Subject: Surveillance drone and launcher for our patrol boats

Hello,

We run fisheries patrols along an open coast, and our crews can't see far enough from deck level. We need a fixed-wing surveillance drone, together with the ramp launcher that gets it off the boat. We would take 20 sets a year.

It should stay up for 8 hours on petrol. The camera must look all round, and from the horizon to straight down. The drone also carries a ship-identification receiver, a data and video link and a recovery beacon. Our net takes spans up to 3.5 m, and our permit stops at 25 kg at take-off. Some flights will end on the sea, so it must float and its electronics must stay dry.

The aft deck gives us a clear strip 7 m long, drone included, and 1 m wide at deck level. There is no runway, and it must get away safely in still air. The deck has a 12 V battery supply, and our lashing straps end in 12 mm shackles. Between boats everything travels in a van, so nothing may be longer than 2 m once taken apart. Expect salt spray, strong sun and air up to 40 °C.

A small workshop that works metal, plastics and wood will build the sets. It has no room for laying up composites, and at this volume we can't pay for hardened moulds. We are aiming at a build cost of about 40,000 euros a set, camera and radios included.

Please tell us plainly where you fall short.

Regards,
Head of operations, coastal fisheries patrol

---

**What the brief comes down to**

1. *Launch speed.* I plan for 19.9 kg fuelled. With 1.14 m² of wing, 20 m/s needs a lift coefficient of 195 N / (245 Pa × 1.14 m²) = 0.70, or 0.76 in air at 40 °C, which a plain wing gives. So the launcher must deliver 20 m/s in still air.
2. *Flight load.* I take 5 g for gusts.
3. *Electricity.* 52 W for 8 h is 416 Wh.

**A wing without a tail**

4. A separate tail would need an arm of about 1 m, with booms that catch in the net. I choose a swept flying wing, 3.10 m over its tip floats, with two elevons and two fins. The price is a narrow balance range, so three stainless trim plates (0.95 kg) sit in the nose.
5. The propeller pushes from behind. In front it would block the camera and meet net or water first.
6. Each wing panel slides off on a 20 × 2 mm square aluminium joiner. At 5 g a panel lifts about 260 N, centred 0.56 m outboard of the body: 146 N m / 787 mm³ = 185 MPa, below the yield of 6061-T6 (about 240). An 8 mm dowel stops rotation.

**Skins without laminate**

7. Carbon laminate would be lighter, but this maker can't lay it up. Skins are polycarbonate sheet, vacuum-formed over raised tools, which are affordable at 20 sets.
8. Polycarbonate is soft, so birch plywood spars with 5 mm square carbon caps carry the bending. Rigid foam poured between the spars keeps the skins flat when the sun expands them.
9. Double-curved pieces such as cowl, hatch, floats and boom roots are nylon powder prints, which need no tools.

**8 kJ on a short deck**

10. Aircraft, carriage (11.5 kg) and the moving share of wheels and cords make 34.3 kg. At 20 m/s that is 6.9 kJ.
11. A falling weight would need 270 kg dropping 3 m. A direct air cylinder would be 3.5 m long, over the van's limit, and would need a compressor. Elastic cord wins.
12. Eight latex cords, 22 mm thick and 2.5 m free, pull up to 495 N each at 180 % stretch. I count on 85 % coming back: 420 N, falling to 150 N at the rollers. The mean, 285 N × 8 × 3.5 m, gives 8.0 kJ.
13. Stretched straight, the cords would be 7.0 m long. They run forward from the carriage, round rollers, and back under the rail to a spreader.
14. The rail is three bolted sections of 1,765 mm. Splice plates act as spigots and line up the track.
15. Past the rollers the cords brake the carriage. Two 2 mm nylon pins (135 N each, against 90 N of thrust) shear, and the aircraft flies on. After a launch with an aircraft aboard, the carriage arrives at worst with ½ × 11.5 kg × (18.5 m/s)² = 2.0 kJ. Two shock absorbers take 2.6 kJ.
16. The start pulls 3.4 kN on aircraft and carriage (31.4 kg), about 11 g, or 1.1 kN on each saddle. An arm is a 50 × 8 mm tube: the saddle's pin lies 327 mm above its foot and 160 mm further out, a lever of 364 mm, so 1,100 N × 364 mm / 9,650 mm³ = 41.5 MPa there, and about twice that, 83, as the latch lets go. Beside the weld I allow 110. A 44 × 10 mm tube weighs the same but would reach 105, which leaves almost no margin.

**What each axis needs and gets**

- *Tension winch:* 3.95 kN × 46 mm = 182 N m before friction. It gives 150 steadily and 300 briefly.
- *Haul winch:* 1.85 kN × 46 mm = 85 N m before friction, against 150.
- *Latch:* built for 4.9 kN. The pull passes 1 mm above the pivot and holds the hook shut. A sheathed cable opens it from 5 m aside, and a separate pin blocks it.
- *Carriage:* eight acetal wheels grip the track from above and below, each on two sealed bearings.
- *Propeller:* 2.2 kW at 8,000 rpm is 2.6 N m, the engine's rating.
- *Elevons:* at 42 m/s, 1,080 Pa × 0.045 m² × 20 mm = 1.0 N m. The servo gives 0.9 steadily and 2 at peak.
- *Throttle:* a micro servo, 0.15 N m steady and 0.4 peak. The spindle's torque is to be measured.
- *Camera pan:* a 270° servo through a 40:30 belt drive turns 360°, with 0.68 N m.
- *Camera tilt:* 0.23 kg even 20 mm off balance asks 0.05 N m, against 0.15.

**Keeping sea, petrol and heat apart**

17. The front frame is a watertight bulkhead with a grommet for each lead. Ahead of it lie battery, radios and autopilot. Behind it the hull is open to cooling air and drains itself.
18. The radios sit on a black anodised aluminium tray, because plywood would not spread their heat.
19. Petrol passes the skin only through spigots in a drip tray under the carburettor.
20. The leads of the wings and of the aerials in the fins end in plugs that mate as the panels slide on. The camera's leads run through the hollow pan shaft.

**Bought parts**

Engine, propeller, servos, camera, radios, battery, winches, contactors, cords with terminals, shock absorbers, bearings, levelling feet and fasteners.

**Making, at 20 sets a year**

- *Rail, stern, carriage plates:* laser-cut 6061-T6, drilled and tapped, then welded or bolted. Tabs on the stern tongues set them in the stern plate for welding. Latch hook and catch plate are stainless.
- *Leg, beam, crossbar, joiners:* sawn stock.
- *Rollers, wheels, pan parts, dome ring:* turned.
- *Guard, stays, yoke, battery strap:* laser-cut 5052 sheet, folded.
- *Frames, ribs, spars:* laser-cut plywood, sealed.
- *Skins and dome:* vacuum-formed and routed. The tools need draft.
- *Fuel tank:* rotomoulded HDPE, 5.6 litres, held in foam because mouldings vary.
- *Elevons:* sawn spruce.

**Assembly and service**

1. Bolt up stern, rail and front stand, then level the feet.
2. Roll the carriage on from the front, then fit the head.
3. Fit the latch and spreader. Attach the cords slack.
4. Bond strips, frames and turret base into the lower shell, with the tank held in foam between the frames, then close it with the upper shell.
5. Lower the engine through the notch under the cowl. Fit trim plates and gimbal from below, through the dome's seat.
6. Build each wing on its lower skin, close it, pour the foam, then hang the elevon.
7. Slide on booms and wings and fit two M4 bolts.
8. Trays and battery go in and out through the top hatch.

**Check against the brief**

- *Span up to 3.5 m:* met, 3.10 m.
- *Take-off up to 25 kg:* met, 19.9 kg with 4 kg of fuel.
- *8 hours:* electrically met, 416 of 518 Wh. Fuel allows 0.5 kg/h; to be tested.
- *Still-air launch:* estimated at 20 to 23 m/s; to be tested with a dummy mass, and again after each change of cords. The wing leaves 1.2° nose-down to its path, so its pitch-up and the height that costs must be worked out before a first flight.
- *Camera view:* partly missed. The camera turns through 360° and tilts from 0 to 90°, but its level axis passes only 22 mm below the hull, which cuts off part of the upper picture towards the tail, and looking level straight aft it sees through the turning propeller. Ahead, a sight line first meets the hull 72 mm above that axis and 165 mm out, at 24°, and abeam higher still, so the horizon is clear there and the turret stays where it is. Clearing the tail as well would put the dome into the launcher, so would you accept that the drone turns to look aft?
- *Deck strip 7 × 1 m:* met except for two lines, 6.0 m with the aircraft, and 0.84 m for the launcher. The release cable and the pin's line run 5 m out to the side, beyond the strip: does your deck have that room? If not, I must lead them another way.
- *Nothing over 2 m:* met, 1,765 mm.
- *12 V supply and 12 mm shackles:* met, if the supply can give the winches' 82 A. The anchor lugs have 16 mm holes.
- *Ship-identification receiver, data and video link, beacon:* met, all four sit on the lower tray, each with its aerial.
- *Floating, dry electronics, 40 °C air:* to be tested.
- *Salt spray, strong sun:* not shown. Stainless screws in bare aluminium need insulating paste, the zinc-plated and blackened steel parts, such as the roller axle, a better coating and the clear dome a UV-proof sheet.
- *40,000 euros:* not costed; bought parts and workshop hours must be added up before release. Formed skins, tool-free prints, laser-cut plate and stock winches serve it.

Weak spots:

- Spare payload is only the 0.95 kg of trim that comes out.
- The tension winch exceeds its steady rating over at least the last metre of its pull: with friction it needs up to 257 N m. Its maker must confirm that load for that time, or a stronger winch goes in.
- The elevon servos exceed theirs at top speed, and need a stronger type or a lower speed limit.
- On the ramp the engine may run at full power for about a minute. The autopilot must then throttle it back, which is still to be set up.
- The latched carriage is always under load, so the safety pin stays in until launch. A line of its own draws it out to the right from 5 m aside, because a hand at the pin would be only about 265 mm from the turning propeller.
- The launcher must never be fired empty, and so far nothing prevents it: this need is missed. The release cable needs a lock that only an aircraft or the dummy mass, seated in both saddles, can free. Its linkage is to be worked out, from saddles that leave with the carriage to a cable that stays behind. The model below doesn't have this lock yet, and it must be in before I release it.

design.py (build123d, millimetres) builds the pieces and their assembly, and ends with product, the parts list, where each made piece names the folder of its shop programs. Its other words: bodies: what moves as one, the first standing still; joins: how the copies of a body hold; joints: a tree, each at 0 in the pose drawn; stops: copies that meet at the end of a range; loops: pins that close a linkage; couples: gears, screws, belts and cables; springs: their two ends; cables: drawn only; order: each copy with the way it comes from, and how far; show: about six seconds of the product at work; yearly: how many are made in a year; spec: the ratings, loads, sizes and flows of such a product; drives: what moves each axis; tools: tool points with their payload. Part 1 of 7:

FILE: design.py
"""Maritime surveillance flying wing on its elastic-cord launcher."""
import math
from bisect import bisect
from functools import cache

from build123d import *


# ---------------------------------------------------------------- frames
SLOPE = 9.7  # of the rail
RAIL_AT = (-45, 0, 559)  # rear end of the track's top face
PITCH = 8.5  # of the wing plane
AIR_AT = (-108, 0, 978)  # wing plane, level with the trailing edge at the booms
RAIL = Pos(RAIL_AT) * Rot(0, -SLOPE, 0)
AIR = Pos(AIR_AT) * Rot(0, -PITCH, 0)
SIDES = (1, -1)  # left, right
UP = (Align.CENTER, Align.CENTER, Align.MIN)
DOWN = (Align.CENTER, Align.CENTER, Align.MAX)
CLEAR = {2: 2.4, 3: 3.4, 4: 4.5, 5: 5.5, 6: 6.6, 8: 9, 10: 11, 12: 13.5}  # clearance holes, ISO 273

# ---------------------------------------------------------------- launcher (x up the rail, y left, z square to the track)
# It is built for 4.9 kN of cord tension. The cords pull 4 kN, and start the 11.5 kg carriage with 3.4 kN: 11 g on the aircraft, which leaves at 20 to 23 m/s.
SECTION, SECTIONS = 1765, 3
RAIL_L = SECTION * SECTIONS
RAIL_W, RAIL_H, SIDE_T = 100, 205, 4
TRACK_W, TRACK_T, FLOOR_W = 150, 8, 124
BAYS, BAY, POST, BRACE, WINDOW_R = 7, 225, 25, 24, 5
WINDOW_TOP, WINDOW_FOOT = -22, -184
TRACK_SLOT, FLOOR_SLOT = (170, 60), (130, 60)
LIMIT_AT, LIMIT_D, MAGNET = (115, 12), 12.3, (20, 6, 4, 8)  # tension limit switch; its magnet: diameter, height, stud, stud length
HOME_AT, HOME_RANGE, HOME_SET = (90, 12), 20, 8  # haul limit switch in the track; its magnet opens it this far ahead, and a slot sets it so far either way
# Hauled home, the carriage lets the hook drop in, opens that switch 5 mm further back, and comes to rest within 4 mm more; then the cords draw it up to the hook.
HOME_TRIP, OVERRUN = 5, 15  # behind the hook: where the switch opens, and where the deck would meet the stern plate
END_L, END_TOP, END_FOOT = 85, -22, -190  # the bolted end of a section
LEAD_IN, SPIGOT_PLAY = (15, 1.5), 0.15  # length and depth of the tapers at a joint; a splice plate under the track and over the floor
END_BOLTS = [(22, -40 - 40 * k) for k in range(4)] + [(62, -55 - 40 * k) for k in range(4)]
DOUBLER_T, SPLICE_T = 3, 12
SPLICE_Y = RAIL_W / 2 - SIDE_T - SPLICE_T / 2
TONGUE_Y = SPLICE_Y - 0.3  # the welded pairs at stern and head slide in with play
TONGUE_TAB, TAB_L = (-76, -136), 12  # sets a tongue in the stern plate for welding

LEG_X, LEG_W, LEG_WALL = 3573, 100, 4
LEG_HEAD, LEG_BOLT_X, LEG_BOLT_Y = (176, 110, 8), 73, 20
LEG_HEAD_TAIL = 160  # stops the spreader where its cords still run clear of the rollers' flanges
NUT_PLATE_W = 64
ANCHOR_T, ANCHOR_H, ANCHOR_AT, ANCHOR_D, ANCHOR_R = 12, 76, (30, -36), 16, 20  # a lug for a 12 mm shackle, from the corner between leg and leg head
LEG_VENTS, LEG_VENT_D = (220, 640), 10  # below the leg's top
BAR_L, BAR_W, BAR_H, BAR_Z = 770, 80, 40, 58  # crossbar, level; z from the floor
BAR_WALL, BAR_WEB = 4, 20
SOLE_W, SOLE_T = 112, 6
LEG_FOOT_Z = BAR_Z + BAR_H + SOLE_T
LEG_TOP = -RAIL_H - LEG_HEAD[2]
LEG_L = LEG_TOP - (LEG_FOOT_Z - RAIL_AT[2] - LEG_X * math.sin(math.radians(SLOPE))) / math.cos(math.radians(SLOPE))
BAR_X = (RAIL * Pos(LEG_X, 0, LEG_TOP - LEG_L)).position.X
STAY_W, STAY_T, STAY_R, STAY_RUN, STAY_TAB = 20, 3, 4, 62, 26
FRONT_FOOT_Y, REAR_FOOT_X, REAR_FOOT_Y = 326, -40, 278
PAD_D, PAD_H, BALL_D, BALL_Z, STUD_HEX = 114, 17, 16, 13, 20  # levelling foot M12
FRONT_STUD, REAR_STUD = 105, 65

STERN_W, STERN_T, STERN_TOP, STERN_FOOT = 160, 16, 36, -483
BEAM_L, BEAM_H, BEAM_W, BEAM_WALL, BEAM_Z = 610, 100, 20, 5, -433
BEAM_BOLT_Z = -462
BLOCK, BLOCK_Z, BLOCK_GROOVE = (64, 50, 110), -490, (8, 5)
BLOCK_BOLTS = (-402, -440)
GROOVE_SCREWS, GROOVE_TAP = [(-BLOCK[0] / 2, BLOCK_Z + z) for z in (15, BLOCK[2] - 15)], 9  # in a block's outer groove; both sides are tapped, so that one block serves left and right
PAD_EYE_Y, PAD_EYE_Z, PAD_EYE_PITCH = 130, -444, 40
WINCH_BASE, WINCH_BOLTS = 105, (124, 76)  # ATV winch mounting pattern, 4.88 x 3 in
UPPER_WINCH, LOWER_WINCH = (-225, -52), (-STERN_T - WINCH_BASE, -358)
WINCH_PLATE_T, SHELF_T, SHELF_TOP, SHELF_FOOT = 10, 8, 16, -175
SHELF_L = -STERN_T - (UPPER_WINCH[0] + WINCH_BASE + WINCH_PLATE_T)
SHELF_W = STERN_W - 10
SHELF_RIB_T, SHELF_RIB_Z = 6, (SHELF_TOP + SHELF_FOOT) / 2
ACCESS_D, FAIRLEAD, FAIRLEAD_Z = 15, (96, 50), -297
GLAND_D, STERN_GLAND_Z = 7, -188
HAWSE_Z, HAWSE_D, HAWSE_EAR = 46, 18, 34  # leads the haul rope clear over winch plate and stern plate
HAUL_NOTCH = (24, 12, 8)  # in the stern plate's top edge, for the haul rope's end under the catch plate: width, depth and corner
ROPE_D, ROPE_R = 6, 46  # rope, and its middle on a wound drum
WINCH_RING, WINCH_MOTOR, WINCH_END, DRUM_HALF, DRUM_FLANGE, TIE_ROD = 136, 96, 176, 48, 120, (-62, 66)
CONTACTOR, CONTACTOR_AT, CONTACTOR_BOLT = (52, 66, 48), (38, -228), 32
GUARD_L, GUARD_H, GUARD_T, GUARD_R, GUARD_BOLT = 128, 76, 2, 3, 24
STOP_Y, SUPPLY_Y, REMOTE_Y = -42, 44, 2
STOP_D, SUPPLY_D, REMOTE_D = 22.3, 28.3, 16.2  # panel holes

LATCH_AT, LATCH_OPEN = (-75, 55), 22
HOOK_T, HOOK_GAP, LATCH_LUG_T, LATCH_PIN_D = 8, 9, 8, 12
HOOK_REACH, HOOK_DEPTH, HOOK_LEVER, HOOK_TAIL = 68, 8, (-4, 56), 24
LATCH_BUSH_D = 14
RELEASE_AT, RELEASE_SLOPE, RELEASE_T, RELEASE_HEAD = (-132, 80), 30, 12, (22, 16)  # the seat of the release cable's sheath
SHEATH_D, SHEATH_SEAT = 6, 10
OVER_CENTRE = 1  # the pull passes so far above the pivot: with a friction of 0.08 in the bush, 155 N at the lever lets it go, 200 N at the handle
HOOK_PLAY = 0.2  # the hook presses the roller back by less than this as it opens
SAFETY_AT, SAFETY_D = (-66, 31), 6
LATCH_SPRING = (1.4, 14, 38, 50)  # wire, outside, fitted and free length
SPRING_SEAT = 2

HEAD_T, HEAD_TOP = 12, 55
HEAD_WHEEL_AT, HEAD_WHEEL_D, HEAD_WHEEL_W, HEAD_AXLE_D = (5375, -75), 200, 40, 20
BUFFER_D, BUFFER_L, BUFFER_STUD, BUFFER_AT = 40, 40, 10, (38, 34)
COVER, COVER_SCREW_Y = (46, 116, 3), 25

ROLLER_AT, ROLLER_Y, ROLLER_D, ROLLER_CORE = (3590, -262), 60, 96, 62
CORDS, CORD_D, GROOVE_PITCH, FLANGE_W = 4, 22, 46, 6
CORD_BORE, CORD_FREE = 3, 2500  # of the latex cord; its free length between the terminals
ROLLER_L = CORDS * GROOVE_PITCH + FLANGE_W
ROLLER_BEARING, ROLLER_BORE, ROLLER_RELIEF = (25, 47, 12), 32, 40  # 6005
ROLLER_SEAT = ROLLER_BEARING[1] - 0.08  # press fit
ROLLER_ROOM = 0.5  # behind each bearing: in the sun the acetal roller grows longer than its steel spacer
AXLE_L = 2 * (ROLLER_Y + ROLLER_L) - 2
SPREADER_AT, SPREADER_L, SPREADER_W, ROPE_EYE_L = (3025, -262), 258, 30, 44
SHOE_X, SHOE_Y, SHOE_H, SHOE_LIP, SHOE_PLAY, SHOE_BOLTS = (-20, 80), (44, 76), 55, 5, 0.5, (52, 68)
SPREADER_RANGE = [SPREADER_AT[0] + SHOE_X[1] - LEG_X + LEG_HEAD[0] / 2 + LEG_HEAD_TAIL, SPREADER_AT[0] - SPREADER_W / 2 - ROPE_EYE_L]
SPREADER_STROKE = 2900  # takes the cords from 60 % of stretch to 180 %
LUG_T, LUG_H, LUG_L = 6, 60, 64
EYE_W, EYE_D, EYE_L, EYE_SLEEVE, EYE_BORE = 24, 30, 110, 28, 16
EYE_SHANK, EYE_SHANK_L, EYE_FLOOR = 12, 48, 5  # the sleeve begins clear of the spreader's lugs and the cord cheeks
EYE_MOUTH, EYE_WAIST, EYE_TAPER, CORD_BALL = 14, (14, 6), 7, 16  # the sleeve's mouth, its waist's bore and length
CORD_BOLT, EYE_PLAY, BUSH_FLANGE = 12, 0.2, 22

DECK_Z, DECK_T, DECK_X, DECK_Y = 28, 12, (-25, 125), 261
DECK_TOP = DECK_Z + DECK_T
# A wheel cheek keeps its full depth under the deck and tapers ahead of it: as the latch lets go it sees 105 MPa at the last deck screw, and 70 in the taper.
CHEEK_Y, CHEEK_T, CHEEK_L, CHEEK_FOOT, CHEEK_WAIST = 81, 12, 360, -44, -10
CORD_AT = (28, -8)
CORD_GAP = (DECK_Y - CHEEK_Y - 2 * CHEEK_T) / CORDS - EYE_W
# A wheel carries 1.65 kN, and up to twice that as the latch lets go: two bearings bear 3.9 kN, and the tread's 115 MPa of contact pressure stays under acetal's first yield.
WHEEL_X, WHEEL_D, WHEEL_FLANGE, WHEEL_Y, WHEEL_W, WHEEL_TREAD = (39, 334), 36, 41, 60, 19, 16
WHEEL_PLAY, WHEEL_BEARING, WHEEL_SHOULDER, WHEEL_BORE = 0.6, (10, 26, 8), 3, 22  # 6000
WHEEL_SEAT = WHEEL_BEARING[1] - 0.08  # press fit; the shoulder and the flange keep the wheel on its bearing
WHEEL_Z = (WHEEL_D / 2, -TRACK_T - WHEEL_PLAY - WHEEL_D / 2)
DECK_BOLTS, CHEEK_BOLTS = (18, 56, 86, 114), (0, 112)  # into a wheel cheek, into a cord cheek
POST_AT, POST_L = (70, -66), 50
BUMPER_T, BUMPER_Z, BUMPER_BOLTS = 10, 3, (8, 21)
# Past the rollers the cords brake carriage and aircraft together until the pins shear, 100 mm on, and then the carriage alone. It must never be fired empty, and so far nothing prevents that.
# It meets the buffers at 18.5 m/s with 1.95 kJ at most, under an unfuelled aircraft.
# Two shock absorbers, good for 2.6 kJ and 20 m/s, stop it in 200 mm with about 6 kN each. They bear on the deck's edge, and the bumper guides them
DAMPER_D, DAMPER_STROKE, DAMPER_STUD, DAMPER_ROD, DAMPER_BUTTON = 33, 200, (6, 10), 12, (28, 12)
DAMPER_NOSE = CHEEK_L + BUMPER_T + 10
CATCH_T, CATCH_W, CATCH_X, CATCH_BOLTS, HAUL_AT = 8, 90, (-33, 67), (53, 24), (-21, 32)
CATCH_ROLLER, CATCH_GAP = (8, 24, 15), 15.2  # NATR 8
CATCH_AT = (LATCH_AT[0] + HOOK_REACH - HOOK_PLAY - CATCH_ROLLER[1] / 2, LATCH_AT[1] + OVER_CENTRE)
TRAVEL = RAIL_L - BUFFER_L - DAMPER_NOSE - DAMPER_BUTTON[1]
# An arm's foot sees 42 MPa under the launch load, and twice that as the latch lets go; beside its weld it bears 110.
ARM_D, ARM_WALL, ARM_FOOT, ARM_TOP = 50, 8, (64, 227, 60), (85, 387, 344)
ARM_BLOCK, ARM_BOLTS, ARM_BOLT_INSET = (84, 70, 20), (64, 30), 8
ARM_HOLE, ARM_WASHER = 9, (6.4, 17, 3)  # the screws only hold an arm down; their holes allow for its pull in welding
# Two dowels locate each arm and take its twist, 375 N m as the latch lets go: 7 kN each, 140 MPa in shear and 73 on their holes.
ARM_DOWEL, ARM_DOWEL_FIT = (8, 24), (7.97, 8.03)  # pressed into the deck; the block is reamed after welding, in a jig that holds the saddle's forks
ARM_BLOCK_Y = DECK_Y - ARM_BLOCK[1] / 2
ARM_CAP, ARM_CAP_T = 66, 6
SADDLE_T, LAUNCH_PIN_D, FORK_PLAY, FORK_L, FORK_FLARE = 10, 8, 1, 22, (12, 3)
LAUNCH_PINS = ((107, -34), (185, -56))  # on the aircraft
SHEAR_AT, SHEAR_D = (168, -52), 2  # a nylon pin through saddle and hardpoint holds 135 N a side against 90 N of thrust

# ---------------------------------------------------------------- aircraft: mould lines (x forward, y left, z up from the wing plane)
BODY_WALL, WING_WALL, FIN_WALL = 1.2, 1.2, 1
BOND = 0.14  # glue line
LAND = 4  # glued width of a trailing edge
THRUST_Z = -53
BODY_Y, ROOT_Y, TIP_Y = 372, 428, 1518  # end of the centre body, root and tip of a wing panel
# A half section is its depth, how blunt its nose is and how full its tail: above the parting, then below.
#            y  nose  tail  parting   upper            lower
BODY_ROWS = [(0, 712, -276, THRUST_Z, 121, 3, 7, 98, 6, 26),
             (40, 684, -272, THRUST_Z, 116, 3, 7, 96, 6, 24),
             (80, 618, -246, THRUST_Z, 107, 3.3, 4, 85, 6, 14),
             (125, 545, -214, THRUST_Z, 105, 3.6, 2.6, 53, 5, 5),
             (180, 478, -170, -36, 78, 4, 2.1, 36, 4, 2.4),
             (260, 416, -100, -12, 47, 4, 2, 30, 4, 2),
             (300, 393, -62, 0, 35, 4, 2, 29, 4, 2),
             (340, 370, -24, 0, 33, 4, 2, 21, 4, 2),
             (400, 337, -1, 0, 30, 4, 2, 19, 4, 2)]
BODY_EASE, BODY_STEP = 40, 15.5
WING_ROWS = [(400, 337, -1, 0, 30, 4, 2, 19, 4, 2),
             (1500, -254, -478, 0, 19, 4, 2, 12, 4, 2)]
FIN_Y, FIN_CANT = 402, 22  # where a fin cuts the wing plane; it leans inward
#            x  upper edge  lower edge  depth
FIN_ROWS = [(-524, 290, 279, 2), (-449, 326, 165, 8), (-349, 244, -2, 12), (-248, 163, -38, 14), (-128, 66, -28, 14),
            (-15, 56, -17, 14), (90, 46, -6, 12), (135, 41, 21, 6), (215, 30, 22, 2)]
FIN_EASE = 14
#              x  centre y  half width  bottom  top
FLOAT_ROWS = [(-500, 1526, 5, -7, 4), (-440, 1524, 17, -22, 12), (-360, 1522, 26, -33, 20), (-290, 1522, 28, -37, 16), (-200, 1522, 24, -37, 1), (-150, 1522, 16, -33, -9), (-130, 1522, 4, -26, -19)]
FLOAT_WALL = 1.6
#             x  half width at the foot, at the top; top
COWL_ROWS = [(-258, 50, 34, 49), (-200, 74, 48, 86), (-130, 82, 54, 96), (-30, 76, 48, 88), (95, 50, 30, 55)]
COWL_FOOT, COWL_WALL = -56, 2

# ---------------------------------------------------------------- aircraft: centre body
PLY, THICK_PLY = 4, 6
HATCH_X, HATCH_Y, HATCH_R, HATCH_GAP = (125, 440), 80, 26, 0.5
HATCH_LEDGE, HATCH_LAP, HATCH_FRAME_T, SEAL_T, SEAL_W = 14, 12, 4, 1.4, 4
SEAL_FREE = 2  # the hatch squeezes it by 30 %
HATCH_SCREWS = [(x, side * (HATCH_Y - 10)) for x in (165, 215, 275, 335, 395) for side in SIDES] + [(x + way * 10, side * 28) for x, way in zip(HATCH_X, SIDES) for side in SIDES]
HATCH_RIB = (19, 2.5, 7)  # from the edge, width and depth; it keeps the seal squeezed between the screws
NOSE_STRIP, BOW_STRIP, NOSE_SPLIT = (7.8, 10), (16, 13), 164  # they lap the hull's leading seam: depth and half height; where they meet
INLET_AT, INLET = (103, 122), (84, 30)
ENGINE_NOTCH = [(-300, 32), (-250, 32, 10), (-212, 60, 10), (-86, 60, 8), (-86, 30, 6), (-40, 30, 8)]  # under the cowl; engine, throttle servo and ignition lift out through it
CRANK_NOTCH = (-256, 30)
COWL_SCREWS = [(-72, 38), (-72, -38), (20, 0)]
COWL_OUTLET = (54, 13, 43)  # width, bottom, top
COWL_INLET = [(-26, 7), (-26, 42), (60, 31), (60, 7)]  # each of two ram inlets for the cylinder, in the plan of the cowl's sloping front
# A shroud in the cowl leads all their air between the cylinder's fins and on to the outlet. In the climb 25 l/s pass, at 19 m/s, and take 0.9 kW from fins at 150 C.
# On the launcher the propeller draws half of that through the outlet: enough for idling, and for a minute at full power.
SHROUD_WALL, SHROUD_GAP, SHROUD_FLOOR = 1.5, 3, -4  # its gap round the fins; the floor stays 8 mm above the silencer's header
SHROUD_MOUTH, SHROUD_KNEE, PLUG_LEAD_NOTCH = (-34, 56), (-145, 31), 9  # the floor at the bulkhead behind the inlets, and behind the firewall
BREATHER_AT, BREATHER_D = (570, 76), 6
DRIP_TRAY, DRIP_RIM, DRIP_WALL = (-56, 56), 8, 1.8  # from the firewall to this x, and its half width
DRAIN_AT, VENT_AT, FILLER_AT, SPIGOT_D, SPIGOT_PROUD = (-122, -30), (-76, -38), (-76, -14), 12, 5  # petrol passes the skin only inside the tray's spigots
LIMBER_D = 12  # lets water run aft along the keel to the drain
FIREWALL_X, REAR_FRAME_X, SPAR_FRAME_X, FRONT_FRAME_X, NOSE_FRAME_X = -137, -28, 164.2, 234, 418
DUCT_AT, DUCT_D = (152, -34), 34  # for cooling air and leads
GLAND_Z, CROSSBAR_W = (-26, -40, -54), 11  # the front frame is the dry bay's watertight bulkhead
JOINER_AT, JOINER, JOINER_WALL, JOINER_Y = (150, 4), 20, 2, (25, 566)
SLEEVE, SLEEVE_WALL, WING_BOLT_Y = 24, 1.8, 45
JOINER_NOSE = (12, 14)  # length and tip of a joiner's lead-in
DOWEL_AT, DOWEL_D, DOWEL_Y = (285, 4), 8, (362, 440)
PLUG_AT, PLUG_D = (212, 4), 12
HARDPOINT_T, LAUNCH_PIN_L, LAUNCH_PIN_SEAT = 8, 22, 7.97  # press fit
JOINER_PLUG, TIE_H, TIE_WALL, TIE_FOOT_H = (15.875, 24), 20, 4, 32  # the plug is 5/8 in bar
TANK_SECTION, TANK_WALL, TANK_STUB, STOPPER_AT, STOPPER_D = [(112, -12), (112, -84), (60, -130)], 3, 16, (198, 0), 25  # 5.6 litres
TANK_PLAY, TANK_PAD = 3, (120, 60, 7)  # foam takes up the moulding's scatter and its swelling in petrol
UPPER_TRAY_Z, LOWER_TRAY_Z, TRAY_X = -62, -116, (240.5, 415.5)  # each tray passes through the hatch
TRAY_T = {UPPER_TRAY_Z: PLY, LOWER_TRAY_Z: 3}  # the lower tray is of aluminium: the radios sit on it with thermal paste, and it spreads their heat
LEFT_TRAY, RIGHT_TRAY, LOWER_TRAY = (UPPER_TRAY_Z, 0.5, 118), (UPPER_TRAY_Z, -118, -0.5), (LOWER_TRAY_Z, -50, 50)  # underside and sides
BAY_X = (FRONT_FRAME_X + PLY / 2 + 0.1, NOSE_FRAME_X - PLY / 2 - 0.1)
TRAY_MID = sum(BAY_X) / 2
LEDGE, LEDGE_HOLE, LEDGE_SCREW_Y = (17, 64), (10, 8), 60  # width and length; its screw from the frame and from its end
BATTERY, STRAP_W, STRAP_T, STRAP_FOOT = (168, 76, 84), 30, 1, 14
BOARD, BOARD_AT, BOARD_HOLES, BOARD_POST = (116, 64, 1.6), (312, 86), (106, 54), 6
BOARD_PLUGS = {"battery": (50, 12), "switch": (50, -6), "autopilot": (-24, -26), "right elevon": (-51, -14), "throttle": (-51, 0), "left elevon": (-51, 14), "ignition": (-41, 26),
               "pan": (-30, 26), "tilt": (-18, 26), "camera": (-2, 26), "Video transmitter": (15, 26), "Data link": (30, 26), "AIS receiver": (12, -26), "Recovery beacon": (28, -26)}
SWITCH_AT, SWITCH_D, TRAY_PASS = (330, 160), 12.3, (385, 88)  # the main switch stands in the upper skin, 620 mm ahead of the propeller
SOCKET = (8, 30, 3)  # on top of each unit, so that its plugs are pulled upward
AERIAL_H, AERIAL_T, FIN_AERIAL_T = 16, 3, 2
# The aerials for ground station and ships stand upright, so that they hear all round; only the beacon's lies level, for the satellites overhead.
AERIALS = {"Video aerial": (60, -215, -13, 90), "Beacon aerial": (100, -305, 4, 0)}  # on the front frame: length, y, z and turn
FIN_AERIALS, FIN_AERIAL_FOOT = {"Link aerial": (160, 1, 20), "AIS aerial": (300, -1, 30)}, (30, 322)  # behind a fin's spar: length, side and rake; the foot in the fin's frame
COAX_AT, COAX_D, COAX_PLUG_L, COAX_WAY = (85, 3), 8, 10, 4  # a fin's aerial mates with the body as the boom slides on
FIN_PORT, FIN_PORT_D = (6, -COAX_AT[0]), 6  # in each fin skin, covered by the boom root
AVIONICS = {"Autopilot": ((84, 50, 26), (294, -80), RIGHT_TRAY), "Satellite receiver": ((46, 46, 14), (378, -91), RIGHT_TRAY),  # size, place and tray
            "Data link": ((80, 50, 20), (282, 25), LOWER_TRAY), "Video transmitter": ((60, 40, 18), (368, 25), LOWER_TRAY),
            "AIS receiver": ((60, 44, 20), (286, -27), LOWER_TRAY), "Recovery beacon": ((60, 40, 22), (368, -27), LOWER_TRAY)}
# The neutral point lies at x = 107 and the mean chord is 470. The trim plates (0.95 kg) bring the centre of gravity to x = 127 with fuel (19.9 kg) and 135 without (15.9 kg).
# With the gimbal out they are reached through the dome's seat, and come off as payload goes into the nose; their screws are threaded to the head.
TRIM, TRIM_PLATES, TRIM_FRONT, TRIM_TOP, TRIM_CHAMFER = (96, 44, 10), 3, 632, -52, 12
TRIM_BOLTS, TRIM_WALL, TRIM_INSERT_L = (22, -14), (4, 12), 10  # from the middle of the top edge; walls beside and ahead of the plates
PROBE_X, PROBE_Z, PROBE_D, PROBE_BLOCK_X = (622, 974), (-27, -42), 8, (618, 660)  # the upper tube is the pitot, the lower the static line, and the mast a second pitot
PROBE_TIE_L, STATIC_PORT, HOSE_D = 12, (80, 1.5), 4  # the port from the tip and its diameter
MAST_X, MAST_D, MAST_TOP, MAST_REACH, MAST_R, MAST_SOCKET = 540, 4, 92, 40, 10, (8, 4, 44)  # socket: diameter, bottom, top
MAST_PAD_D, MAST_BOSS_D, MAST_PAD_Z = 28, 13, 18  # the socket's foot under the skin

# ---------------------------------------------------------------- aircraft: engine
DRIVER_X, PROP_R, PROP_HUB, PROP_PITCH, BLADES, PROP_TURN = -284, 216, (44, 22), 356, 3, -2  # 17 x 14 in
SPINNER_D, SPINNER_L, SPINNER_WALL, BACKPLATE_T, PROP_WASHER_T, PROP_NUT_L = 84, 100, 1.8, 5, 3, 30
CYLINDER_X, LUG_X, ENGINE_BOLTS, MOUNT = -195, -160, (64, 52), 20
COOLING_FINS, COOLING_FIN, COOLING_FIN_Z = 13, (60, 12, 1.5), (40, 4.5)  # width, corner and thickness; the lowest above the crankshaft, and their pitch
EXHAUST_AT, EXHAUST_D, TAIL_PIPE_D = (-186, 10), 56, 13  # cooling air and water leave round the tail pipe
SILENCER_D, SILENCER_L, SILENCER_Z, DOWN_PIPE = 32, 68, -47, (-194, 42)  # below the crankshaft
SHIELD_L, SHIELD_HALF, SHIELD_FLOOR, SHIELD_H, SHIELD_T, SHIELD_R = 36, 54, 42, 118, 1, 2  # it stands 3 mm or more off both the exhaust and the skin
SHIELD_Z, SHIELD_SCREW_Y = SILENCER_Z - SILENCER_D / 2 - 6, (-24, 28)
CARBURETTOR_SLOT, MOUNT_WASHER = 34, (5.3, 15, 1.2)
THROTTLE_AT, THROTTLE_ARM, THROTTLE_ROD, THROTTLE_RANGE = (-118, 0, -32), 18, 56, 75
IGNITION, IGNITION_AT, IGNITION_EARS = (60, 44, 22), (-63.5, 0, -18), (50.4, 57, 2)  # its ears: hole pitch, width and thickness
ARM_T, CLEVIS_W, CLEVIS_L, CLEVIS_THREAD, CLEVIS_PIN = 2, 6, 24, 8, 2.5
#        case length, width; ears: length, hole pitch, across, hole; case above and below the ears; axis from the end; collar; spline
SERVO = dict(length=40.4, width=20, ears=54.5, pitch=49.5, across=10, hole=3.4, up=10, down=26.7, axis=10.1, collar=1.6, spline=(5.9, 3.8), screw=3)
MICRO = dict(length=22.8, width=12.2, ears=32.3, pitch=27.8, across=0, hole=2.3, up=6.8, down=15.9, axis=6.1, collar=4, spline=(4.8, 3), screw=2)
EAR_T = 2.5

# ---------------------------------------------------------------- aircraft: wings
SPAR_CHORD, SPAR_Y, RIB_Y, LEAD_CHORD = 0.22, (438, 1490), (560, 770, 940, 1250, 1480), 0.36
# At 5.3 g the carbon caps carry 110 MPa and the web 8. The upper skin then takes 2.1 MPa, and 3.6 more when the sun warms it by 30 K against the spars.
# Between the spars both skins are bonded all over to a core of rigid foam, and so stay flat to 17 MPa; ahead and behind they are narrow or curved enough.
CAP, CAP_L, NOSE_WEB_CHORD = 5, 920, 0.04
POUR_CHORD, POUR_Z, POUR_D, CONDUIT_D = 0.6, 3, 10, 7  # a hole in each rib for the foam's lance; the servo's lead lies in a paper straw
POWDER_HOLES, POWDER_D = (0.25, 0.5), 10  # of a tip float, in parts of the chord
HORN_Y, ELEVON_SPAN, ELEVON_CHORD, ELEVON_RANGE = 982, (-225, 528), 60, 20  # span along the hinge, from the horn
HINGE_Z, ELEVON_HALF, ELEVON_GAP, HINGE_R = 1.7, 8.6, 1.5, 2
HINGES = (-185, 30, 260, 488)
HORN_PIN, ELEVON_ROD = (-9, -24), 86  # from the hinge line; the servo's arm lies parallel
SERVO_HATCH, SERVO_FRAME_T = ((44, 108), (-10, 48)), 3
FIN_SPARS = (((285, 448), (60, 214)), ((26, 190), (26, -70)))

# ---------------------------------------------------------------- aircraft: camera turret
TURRET_AT, DOME_R, DOME_WALL, DOME_DRAFT, DOME_FLANGE = (505, 0, -174), 60, 1.5, 3, 66
SEAT_Z, COLLAR_R, TURRET_DECK_Z, TURRET_DECK_T = 30, 74, 90, 4  # above the dome's centre
DECK_R, DECK_BOLT_R, DECK_LUG_T = 59, 53, 8  # the gimbal comes out through the dome's seat
ISOLATOR, GYRO = (6, 8.4, 1.5), (18, 18, 4)  # the deck hangs in silicone grommets: waist, flange and its thickness
TURRET_WASHER = (3.2, 9, 0.8)  # ISO 7093 M3; under each grommet, and wider than the deck's hole
RING_T, RING_BOLT_R, RING_BOLTS = 5, 70, 6
PAN_BEARING, TILT_BEARING = (12, 21, 5), (3, 7, 3)  # 6801, 683
PAN_SEAT, TILT_SEAT = PAN_BEARING[1] - 0.01, TILT_BEARING[1] + 0.03  # pressed; bonded with retaining compound
HOUSING_D, HOUSING_L, HOUSING_FLANGE, HOUSING_BOLT_R = 27, 22, 44, 17.5
PAN_TEETH, PAN_SERVO_TEETH, BELT_TEETH, BELT_PITCH, BELT_W = 30, 40, 74, 2, 6  # GT2
PAN_CENTRES, PAN_SERVO_TURN = 38.9, 105  # the play in the servo's ears sets the belt
SHAFT_FOOT, SHAFT_FLANGE, SHAFT_BORE, YOKE_BOLT_Y = 62, 30, 7, 11
YOKE_HALF, YOKE_W, YOKE_T, YOKE_R, YOKE_DROP = 31, 22, 3, 3, 13
CAMERA, CRADLE_WALL, CRADLE_HALF = (62, 42, 42), 2.5, 25.4

# ================================================================ features and standard parts
def holes(spots, d):
    with Locations(*spots):
        Circle(d / 2, mode=Mode.SUBTRACT)


def outline(*corners, mode=Mode.ADD):
    """A polygon in the open sketch; a third number rounds that corner."""
    turn = sum(a[0] * b[1] - a[1] * b[0] for a, b in zip(corners, corners[1:] + corners[:1]))
    with BuildSketch(mode=Mode.PRIVATE) as shape:
        Polygon(*[corner[:2] for corner in corners[:: 1 if turn > 0 else -1]], align=None)
        for x, y, radius in [corner for corner in corners if len(corner) > 2]:
            fillet(shape.vertices().sort_by_distance((x, y, 0))[0], radius)
    add(shape.sketch, mode=mode)


def patch(x0, x1, y0, y1, radius=0, mode=Mode.ADD):
    with Locations(((x0 + x1) / 2, (y0 + y1) / 2)):
        RectangleRounded(abs(x1 - x0), abs(y1 - y0), radius, mode=mode) if radius else Rectangle(abs(x1 - x0), abs(y1 - y0), mode=mode)


def block(x0, x1, y0, y1, z0, z1, mode=Mode.ADD):
    with Locations(((x0 + x1) / 2, (y0 + y1) / 2, (z0 + z1) / 2)):
        Box(abs(x1 - x0), abs(y1 - y0), abs(z1 - z0), mode=mode)


def aim(point, way):
    """A place whose z points along way."""
    return Plane(point, z_dir=way).location


def rod(start, way, d, length, mode=Mode.ADD):
    with Locations(aim(start, way)):
        Cylinder(d / 2, length, align=UP, mode=mode)


def bore(start, way, d, length):
    rod(start, way, d, length, Mode.SUBTRACT)


COARSE = {2: 0.4, 3: 0.5, 4: 0.7, 5: 0.8, 6: 1, 8: 1.25, 10: 1.5, 12: 1.75, 16: 2}
TAP_DRILL = {2: 1.6, 3: 2.5, 4: 3.3, 5: 4.2, 6: 5, 8: 6.8, 10: 8.5, 12: 10.2, 16: 14}


def blind(start, way, d, depth):
    """A drilled hole that ends in the drill's point."""
    bore(start, way, d, depth)
    with Locations(aim(start, way) * Pos(0, 0, depth)):
        Cone(d / 2, 0, 0.3 * d, align=UP, mode=Mode.SUBTRACT)


def tapped(start, way, size, depth):
    blind(start, way, TAP_DRILL[size], depth + 3 * COARSE[size])
    bore(start, way, size, depth)


def turned(*corners):
    """Revolves a half section, (radius, z) round its corners, about z."""
    with BuildSketch(Plane.XZ, mode=Mode.PRIVATE) as half:
        outline(*corners)
    revolve(half.sketch, Axis.Z)


def hexagon(flats, z0, z1, mode=Mode.ADD):
    with BuildSketch(Plane.XY.offset(z0), mode=Mode.PRIVATE) as six:
        RegularPolygon(flats / 2, 6, major_radius=False)
    extrude(six.sketch, z1 - z0, mode=mode)


def grid(dx, dy, x=0, y=0):
    return [(x + i * dx / 2, y + j * dy / 2) for i in SIDES for j in SIDES]


def flat(z, x=0, y=0):
    return Pos(x, y, z)


def along(y, t, x=0, z=0):
    """Stands a plate of thickness t upright along x, with its middle at y."""
    return Pos(x, y + t / 2, z) * Rot(90, 0, 0)


def across(x):
    """Stands a plate upright across x, from x forward."""
    return Plane.YZ.offset(x).location


def sideways(at, y, side):
    """A place at (x, z) on one side, whose z points outward and whose x points forward."""
    return Plane((at[0], side * y, at[1]), (1, 0, 0), (0, side, 0)).location


HEAD_D = {2: 3.8, 3: 5.5, 4: 7, 5: 8.5, 6: 10, 8: 13, 10: 16, 12: 18, 16: 24}
BUTTON_D = {3: 5.7, 4: 7.6, 5: 9.5, 6: 10.5, 8: 14, 10: 17.5}
NUT = {2: (4, 1.6), 3: (5.5, 2.4), 5: (8, 4.7), 6: (10, 5.2), 8: (13, 6.8), 12: (18, 10.8)}


def shank(d, length):
    tip = min(0.12 * d, 0.6)
    return (0, -length), (d / 2 - tip, -length), (d / 2, tip - length), (d / 2, 0)


@cache
def make_cap_screw(d, length):  # ISO 4762
    r = HEAD_D[d] / 2
    with BuildPart() as screw:
        turned(*shank(d, length), (r, 0), (r, 0.9 * d), (r - 0.09 * d, d), (0, d))
        hexagon(0.8 * d, 0.45 * d, d, Mode.SUBTRACT)
    return screw.part


@cache
def make_button_screw(d, length):  # ISO 7380
    r = BUTTON_D[d] / 2
    with BuildPart() as screw:
        turned(*shank(d, length), (r, 0), (r, 0.08 * d), (0.8 * r, 0.34 * d, 0.5 * d), (0.42 * r, 0.55 * d), (0, 0.55 * d))
        hexagon(0.62 * d, 0.22 * d, d, Mode.SUBTRACT)
    return screw.part


@cache
def make_hex_screw(d, length):  # ISO 4017
    with BuildPart() as screw:
        turned(*shank(d, length), (0, 0))
        hexagon(NUT[d][0], 0, {5: 3.5, 6: 4}[d])
    return screw.part


@cache
def make_tapping_screw(d, length):  # ISO 7049
    with BuildPart() as screw:
        turned((0, -length), (0.1 * d, -length), (d / 2, 0.8 * d - length), (d / 2, 0), (0.95 * d, 0), (0.95 * d, 0.48 * d), (0.62 * d, 0.83 * d), (0, 0.83 * d))
        with Locations((0, 0, 0.4 * d)):
            for turn in (0, 90):
                Box(d, 0.22 * d, d, (0, 0, turn), UP, Mode.SUBTRACT)
    return screw.part


@cache
def make_nut(d, locking=False):  # ISO 4032, ISO 10511
    flats, high = NUT[d]
    with BuildPart() as nut:
        hexagon(flats, 0, high)
        if locking:
            with Locations((0, 0, high)):
                Cone(0.47 * flats, 0.4 * flats, max(0.3 * d, 1.6), align=UP)
        bore((0, 0, 0), (0, 0, 1), d, 2 * d)
    return nut.part


def make_parallel_pin(d, length):  # ISO 2338
    with BuildPart() as pin:
        Cylinder(d / 2, length, align=UP)
        chamfer(pin.edges().filter_by(GeomType.CIRCLE), 0.1 * d)
    return pin.part


@cache
def make_sleeve(inside, outside, length):
    with BuildPart() as sleeve:
        with BuildSketch():
            Circle(outside / 2)
            holes([(0, 0)], inside)
        extrude(amount=length)
    return sleeve.part


def make_inner_ring(size):
    return make_sleeve(size[0], size[0] + 0.32 * (size[1] - size[0]), size[2])


def make_outer_ring(size):
    return make_sleeve(size[0] + 0.32 * (size[1] - size[0]) + 0.2, size[1], size[2])


# ================================================================ launcher: rail
def bay_middles():
    return [SECTION / 2 + (k - (BAYS - 1) / 2) * BAY for k in range(BAYS)]


def make_rail_side():
    wide, high = BAY - POST, WINDOW_TOP - WINDOW_FOOT
    dx, dz = BRACE / 2 * math.hypot(wide, high) / high, BRACE / 2 * math.hypot(wide, high) / wide
    with BuildPart() as side:
        with BuildSketch():
            patch(0, SECTION, SIDE_T - RAIL_H, -TRACK_T)
            with Locations(*[Pos(x, (WINDOW_TOP + WINDOW_FOOT) / 2) * Rot(0, 0, turn) for x in bay_middles() for turn in (0, 180)]):
                outline((-wide / 2, high / 2, WINDOW_R), (-wide / 2, dz - high / 2, WINDOW_R), (wide / 2 - dx, high / 2, WINDOW_R), mode=Mode.SUBTRACT)
            holes(END_BOLTS + [(SECTION - x, z) for x, z in END_BOLTS], CLEAR[8])
        extrude(amount=SIDE_T)
    return side.part


def tapered(x0, x1, y0, y1):
    """A rectangle in the open sketch, with a lead-in at both ends of its long edges."""
    long, deep = LEAD_IN
    outline((x0, y0 + deep), (x0 + long, y0), (x1 - long, y0), (x1, y0 + deep), (x1, y1 - deep), (x1 - long, y1), (x0 + long, y1), (x0, y1 - deep))


def make_rail_track():
    with BuildPart() as track:
        with BuildSketch():
            tapered(0, SECTION, -TRACK_W / 2, TRACK_W / 2)
            with Locations(HOME_AT):
                SlotCenterToCenter(2 * HOME_SET, LIMIT_D, mode=Mode.SUBTRACT)
            with Locations(*[(x, 0) for x in bay_middles()]):
                SlotOverall(*TRACK_SLOT, mode=Mode.SUBTRACT)
        extrude(amount=TRACK_T)
    return track.part


def make_rail_floor():
    with BuildPart() as floor:
        with BuildSketch():
            tapered(0, SECTION, -FLOOR_W / 2, FLOOR_W / 2)
            with Locations(*[(x, 0) for x in bay_middles()]):
                SlotOverall(*FLOOR_SLOT, mode=Mode.SUBTRACT)
            holes([(x % SECTION, y) for x, y in grid(2 * LEG_BOLT_X, 2 * LEG_BOLT_Y, LEG_X)], CLEAR[8])
            holes([LIMIT_AT], LIMIT_D)
        extrude(amount=SIDE_T)
    return floor.part


def make_doubler():
    with BuildPart() as doubler:
        with BuildSketch():
            patch(0.5, END_L, END_FOOT - 6, END_TOP + 6, 3)
            holes(END_BOLTS, CLEAR[8])
        extrude(amount=DOUBLER_T)
    return doubler.part


def make_splice_plate():
    """A spigot: its edges line up the tracks and the floors of two sections to 0.3 mm."""
    with BuildPart() as splice:
        with BuildSketch():
            tapered(-END_L, END_L, SIDE_T - RAIL_H + SPIGOT_PLAY, -TRACK_T - SPIGOT_PLAY)
            holes([(way * x, z) for x, z in END_BOLTS for way in SIDES], 8)
        extrude(amount=SPLICE_T)
    return splice.part


def make_stern_tongue():
    with BuildPart() as tongue:
        with BuildSketch():
            outline((0, END_FOOT), (END_L, END_FOOT, 10), (END_L, END_TOP, 10), (0, END_TOP))
            patch(-TAB_L, 0, *TONGUE_TAB)
            holes(END_BOLTS, 8)
        extrude(amount=SPLICE_T)
    return tongue.part


def make_head_cheek():
    """Its horn backs the head plate behind a buffer."""
    x, z = HEAD_WHEEL_AT[0] - RAIL_L, HEAD_WHEEL_AT[1]
    with BuildPart() as cheek:
        with BuildSketch():
            outline((-END_L, END_FOOT, 10), (HEAD_T + 8, END_FOOT), (x + 20, z - 18, 16), (x + 20, z + 18, 16), (HEAD_T + 12, HEAD_TOP - 8), (HEAD_T, HEAD_TOP - 8), (HEAD_T, END_TOP), (-END_L, END_TOP, 10))
            holes([(-u, v) for u, v in END_BOLTS], 8)
            holes([(x, z)], CLEAR[12])
        extrude(amount=SPLICE_T)
    return cheek.part


def make_head_plate():
    y, notch = TONGUE_Y + SPLICE_T / 2 + 0.1, HEAD_WHEEL_W / 2 + 3
    with BuildPart() as head:
        with BuildSketch():
            outline(*[(side * u, v, *r) for side in SIDES for u, v, *r in [(FLOOR_W / 2, -RAIL_H, 4), (FLOOR_W / 2, -30, 10), (TRACK_W / 2, -10, 10), (TRACK_W / 2, HEAD_TOP, 10)][::side]])
            outline(*[(side * u, v) for side in SIDES for u, v in [(y, END_FOOT - 0.1), (y, END_TOP + 0.1), (notch, END_TOP + 0.1), (notch, 4)][::side]], mode=Mode.SUBTRACT)
            holes([(side * BUFFER_AT[0], BUFFER_AT[1]) for side in SIDES], BUFFER_STUD)
        extrude(amount=HEAD_T)
        for side in SIDES:
            tapped((side * COVER_SCREW_Y, HEAD_TOP, HEAD_T / 2), (0, -1, 0), 5, 12)
    return head.part


def make_buffer_cover():
    """About the middle of the head plate's top edge."""
    long, wide, thick = COVER
    with BuildPart() as cover:
        with BuildSketch():
            patch(HEAD_T / 2 - long, HEAD_T / 2, -wide / 2, wide / 2, 4)
            holes([(0, side * COVER_SCREW_Y) for side in SIDES], CLEAR[5])
        extrude(amount=thick)
    return cover.part


HEAD_AXLE_L = 2 * TONGUE_Y - SPLICE_T


def make_head_wheel():
    r, half, hub = HEAD_WHEEL_D / 2, HEAD_WHEEL_W / 2, HEAD_AXLE_L / 2 - 1
    section = [(HEAD_AXLE_D / 2 + 0.15, hub), (18, hub), (22, 8), (r - 32, 8), (r - 28, half), (r, half, 14)]
    with BuildPart() as wheel:
        turned(*section, *[(u, -v, *k) for u, v, *k in section[::-1]])
    return wheel.part


def make_head_axle():
    return make_sleeve(13, HEAD_AXLE_D, HEAD_AXLE_L)


def make_studded(d, length, stud, stud_length, socket=0):
    """A rubber mount or pot magnet: a cylinder on z = 0 with a stud below and, if wanted, a tapped hole above."""
    with BuildPart() as mount:
        Cylinder(d / 2, length, align=UP)
        Cylinder(stud / 2, stud_length, align=DOWN)
        if socket:
            bore((0, 0, length), (0, 0, -1), stud, socket)
    return mount.part


# ================================================================ launcher: front stand and cord rollers
STAY_TOP = STAY_RUN + STAY_TAB / 2 + STAY_T  # a stay's screws, from the corner between leg and crossbar


def make_leg():
    with BuildPart() as leg:
        with BuildSketch():
            RectangleRounded(LEG_W, LEG_W, 2)
            Rectangle(LEG_W - 2 * LEG_WALL, LEG_W - 2 * LEG_WALL, mode=Mode.SUBTRACT)
        extrude(amount=-LEG_L - LEG_W)
        level = Pos(0, 0, -LEG_L) * Rot(0, SLOPE, 0)
        split(bisect_by=Plane(level))
        for side in SIDES:
            bore((ROLLER_AT[0] - LEG_X, side * LEG_W / 2, ROLLER_AT[1] - LEG_TOP), (0, -side, 0), ROLLER_BEARING[0] + 0.1, LEG_WALL)
            bore((level * Pos(0, side * LEG_W / 2, STAY_TOP - SOLE_T)).position, (0, -side, 0), 6, LEG_WALL)
        for drop in LEG_VENTS:
            bore((-LEG_W / 2, 0, -drop), (1, 0, 0), LEG_VENT_D, LEG_WALL)
    return leg.part

def make_leg_head():
    with BuildPart() as head:
        with BuildSketch():
            patch(-LEG_HEAD[0] / 2 - LEG_HEAD_TAIL, LEG_HEAD[0] / 2, -LEG_HEAD[1] / 2, LEG_HEAD[1] / 2, 5)
            holes(grid(2 * LEG_BOLT_X, 2 * LEG_BOLT_Y), CLEAR[8])
        extrude(amount=LEG_HEAD[2])
    return head.part


def make_anchor_lug():
    """Lies in the corner between the leg (x = 0) and its head (z = 0), and clears the weld there."""
    (x, z), overhang, snipe = ANCHOR_AT, (LEG_HEAD[0] - LEG_W) / 2, 6
    with BuildPart() as lug:
        with BuildSketch():
            outline((snipe, 0), (overhang - 2, 0), (x + ANCHOR_R + 2, z + 4, ANCHOR_R), (x + ANCHOR_R - 4, z - ANCHOR_R, ANCHOR_R), (0, -ANCHOR_H), (0, -snipe))
            holes([ANCHOR_AT], ANCHOR_D)
        extrude(amount=ANCHOR_T)
    return lug.part


def make_nut_plate():
    with BuildPart() as plate:
        with BuildSketch():
            RectangleRounded(LEG_HEAD[0], NUT_PLATE_W, 8)
            holes(grid(2 * LEG_BOLT_X, 2 * LEG_BOLT_Y), 8)
        extrude(amount=SPLICE_T)
    return plate.part


def make_leg_sole():
    with BuildPart() as sole:
        with BuildSketch():
            RectangleRounded(SOLE_W, SOLE_W, 5)
            holes([(0, 0)], 16)
        extrude(amount=SOLE_T)
    return sole.part


def bar_voids():
    """The crossbar's four chambers, as (x0, x1, z0, z1)."""
    return [(i * BAR_WEB / 2, i * (BAR_W / 2 - BAR_WALL), j * BAR_WALL / 2, j * (BAR_H / 2 - BAR_WALL)) for i in SIDES for j in SIDES]


def make_crossbar():
    with BuildPart() as bar:
        with BuildSketch(Plane.XZ):
            Rectangle(BAR_W, BAR_H)
            for void in bar_voids():
                patch(*void, mode=Mode.SUBTRACT)
        extrude(amount=BAR_L / 2, both=True)
        for y in (-FRONT_FOOT_Y, 0, FRONT_FOOT_Y):
            bore((0, y, BAR_H / 2), (0, 0, -1), 12, BAR_H)
        for side in SIDES:
            tapped((0, side * (LEG_W / 2 + STAY_TOP), BAR_H / 2), (0, 0, -1), 6, 14)
    return bar.part


def make_stay():
    """Lies in the corner between the crossbar (z = 0) and the leg (x = 0)."""
    end, slant = STAY_RUN + STAY_TAB, STAY_T * math.tan(math.radians(22.5))
    with BuildPart() as stay:
        with BuildSketch(Plane.XZ):
            outline((end, 0), (end, STAY_T), (STAY_RUN + slant, STAY_T, STAY_R), (STAY_T, STAY_RUN + slant, STAY_R), (STAY_T, end), (0, end),
                    (0, STAY_RUN, STAY_R + STAY_T), (STAY_RUN, 0, STAY_R + STAY_T))
        extrude(amount=STAY_W / 2, both=True)
        bore((STAY_TOP, 0, 0), (0, 0, 1), CLEAR[6], STAY_T)
        bore((0, 0, STAY_TOP), (1, 0, 0), CLEAR[6], STAY_T)
    return stay.part


def make_foot_pad():
    with BuildPart() as pad:
        turned((0, 0), (PAD_D / 2, 0), (PAD_D / 2, 9, 3), (20, PAD_H + 1, 8), (0, PAD_H + 1))
        with Locations((0, 0, BALL_Z)):
            Sphere(BALL_D / 2 + 0.03, mode=Mode.SUBTRACT)
    return pad.part


def make_foot_stud(length):
    with BuildPart() as stud:
        Sphere(BALL_D / 2)
        Cylinder(4.5, STUD_HEX, align=UP)
        hexagon(17, STUD_HEX - 7, STUD_HEX)
        rod((0, 0, STUD_HEX), (0, 0, 1), 12, length)
    return stud.part


GROOVE_HALF, GROOVE_DEEP = (GROOVE_PITCH - FLANGE_W) / 2, (ROLLER_D - ROLLER_CORE) / 2
GROOVE_R = (GROOVE_HALF**2 + GROOVE_DEEP**2) / (2 * GROOVE_DEEP)
GROOVES = [FLANGE_W + GROOVE_HALF + k * GROOVE_PITCH for k in range(CORDS)]


def make_cord_roller():
    seat, deep, relief = ROLLER_SEAT / 2, ROLLER_BEARING[2] + ROLLER_ROOM, ROLLER_RELIEF / 2
    end = [(ROLLER_BORE / 2, deep + 1), (relief, deep + 1), (relief, deep), (seat, deep), (seat, 0.5), (seat + 0.5, 0), (ROLLER_D / 2 - 1, 0), (ROLLER_D / 2, 1)]
    with BuildPart() as roller:
        with BuildSketch(Plane.XZ):
            outline(*end, *[(r, ROLLER_L - z) for r, z in end[::-1]])
            holes([(ROLLER_CORE / 2 + GROOVE_R, z) for z in GROOVES], 2 * GROOVE_R)
        revolve(axis=Axis.Z)
    return roller.part


def make_roller_axle():
    with BuildPart() as axle:
        Cylinder(ROLLER_BEARING[0] / 2, AXLE_L)
        chamfer(axle.edges().filter_by(GeomType.CIRCLE), 0.4)
        for end in SIDES:
            tapped((0, 0, end * AXLE_L / 2), (0, 0, -end), 10, 22)
    return axle.part


def make_roller_collar():
    return make_sleeve(26, 32, ROLLER_Y - LEG_W / 2)


def make_roller_spacer():
    return make_sleeve(26, 30, ROLLER_L - 2 * ROLLER_BEARING[2])


END_WASHER_T, END_WASHER_BOSS = 4, 31


def make_end_washer():
    with BuildPart() as washer:
        turned((CLEAR[10] / 2, 0), (END_WASHER_BOSS / 2, 0), (END_WASHER_BOSS / 2, 1), (24, 1), (24, END_WASHER_T), (CLEAR[10] / 2, END_WASHER_T))
    return washer.part


# ================================================================ launcher: stern, winches and latch
def winch_bolts(winch):
    return grid(*WINCH_BOLTS, 0, winch[1])


BEAM_BOLTS = [(side * WINCH_BOLTS[0] / 2, BEAM_BOLT_Z) for side in SIDES]
CONTACTOR_BOLTS = grid(2 * CONTACTOR_AT[0], 2 * CONTACTOR_BOLT, 0, CONTACTOR_AT[1])
GUARD_BOLTS = [CONTACTOR_AT[1] + way * GUARD_BOLT for way in SIDES]
LOWER_ROPE_Z = LOWER_WINCH[1] + ROPE_R


def make_stern_plate():
    wide, deep, corner = HAUL_NOTCH
    with BuildPart() as stern:
        with BuildSketch():
            patch(-STERN_W / 2, STERN_W / 2, STERN_FOOT, STERN_TOP, 5)
            with Locations((HAUL_AT[1], STERN_TOP)):
                RectangleRounded(wide, 2 * deep, corner, mode=Mode.SUBTRACT)
            holes(winch_bolts(LOWER_WINCH), CLEAR[8])
            holes(winch_bolts(UPPER_WINCH), ACCESS_D)
            holes(BEAM_BOLTS, 8)
            holes(CONTACTOR_BOLTS, 6)
            holes([(0, STERN_GLAND_Z)], GLAND_D)
            with Locations(*[(side * TONGUE_Y, sum(TONGUE_TAB) / 2) for side in SIDES]):
                Rectangle(SPLICE_T + 0.2, TONGUE_TAB[0] - TONGUE_TAB[1] + 0.2, mode=Mode.SUBTRACT)
            with Locations((0, FAIRLEAD_Z)):
                RectangleRounded(*FAIRLEAD, 10, mode=Mode.SUBTRACT)
        extrude(amount=STERN_T)
        for side in SIDES:
            for z in GUARD_BOLTS:
                tapped((side * STERN_W / 2, z, STERN_T / 2), (-side, 0, 0), 5, 12)
    return stern.part


WINCH_PLATE_TOP = SHELF_TOP + 2


def make_winch_plate():
    with BuildPart() as plate:
        with BuildSketch():
            patch(-STERN_W / 2, STERN_W / 2, SHELF_FOOT - 6, WINCH_PLATE_TOP, 5)
            patch(HAUL_AT[1] - HAWSE_EAR / 2, HAUL_AT[1] + HAWSE_EAR / 2, 0, HAWSE_Z + HAWSE_EAR / 2, 14)
            holes([(HAUL_AT[1], HAWSE_Z)], HAWSE_D)
            holes(winch_bolts(UPPER_WINCH), CLEAR[8])
        extrude(amount=WINCH_PLATE_T)
    return plate.part


def make_hawse():
    """A bush with a rounded throat; its flange lies on z = 0."""
    with BuildPart() as hawse:
        turned((5, 3, 4), (12, 3, 1.5), (12, 0), (HAWSE_D / 2, 0), (HAWSE_D / 2, -WINCH_PLATE_T), (5, -WINCH_PLATE_T, 3))
    return hawse.part


WINCH_PLATE_X = UPPER_WINCH[0] + WINCH_BASE


def release_point(aft, up=0):
    """From the mouth of the release bracket, along the cable and square to it."""
    return tuple(Vector(RELEASE_AT) + Vector(-aft, up).rotate(Axis.Z, RELEASE_SLOPE))[:2]


RELEASE_WAY = tuple(Vector(1, 0, 0).rotate(Axis.Z, RELEASE_SLOPE))


def make_release_bracket():
    """Stands behind the hook's tail and takes the end of the sheath."""
    (long, high), x = RELEASE_HEAD, WINCH_PLATE_X
    with BuildPart() as bracket:
        with BuildSketch():
            outline((x, -20), (x, 8), (x - 18, 16, 6), (x - 18, 64, 4), release_point(0, -high / 2), (*release_point(0, high / 2), 3), (*release_point(long, high / 2), 3), release_point(long, -high / 2), (x - 34, 8, 20), (x - 12, -20))
        extrude(amount=RELEASE_T)
        bore((*release_point(long), RELEASE_T / 2), RELEASE_WAY, CLEAR[3], long)
        blind((*release_point(long), RELEASE_T / 2), RELEASE_WAY, SHEATH_D + 0.2, SHEATH_SEAT)
    return bracket.part


SPRING_X = LATCH_AT[0] - HOOK_TAIL


def make_shelf():
    with BuildPart() as shelf:
        with BuildSketch():
            patch(-STERN_T - SHELF_L, -STERN_T, -SHELF_W / 2, SHELF_W / 2)
        extrude(amount=SHELF_T)
        bore((SPRING_X, 0, SHELF_T), (0, 0, -1), LATCH_SPRING[1] + 0.5, SPRING_SEAT)  # seat of the latch spring
    return shelf.part


def make_shelf_web():
    with BuildPart() as web:
        with BuildSketch():
            patch(-STERN_T - SHELF_L, -STERN_T, SHELF_FOOT + SHELF_T, SHELF_TOP - SHELF_T)
        extrude(amount=SHELF_T)
    return web.part


def make_shelf_rib():
    with BuildPart() as rib:
        with BuildSketch():
            patch(-STERN_T - SHELF_L, -STERN_T, SHELF_T / 2, SHELF_W / 2)
        extrude(amount=SHELF_RIB_T)
    return rib.part


BLOCK_SCREWS = [(side * REAR_FOOT_Y, z) for side in SIDES for z in BLOCK_BOLTS]
LOW_WINCH_BOLTS = [spot for spot in winch_bolts(LOWER_WINCH) if spot[1] < LOWER_WINCH[1]]
PAD_EYE_SCREWS = [(side * PAD_EYE_Y, PAD_EYE_Z + way * PAD_EYE_PITCH / 2) for side in SIDES for way in SIDES]
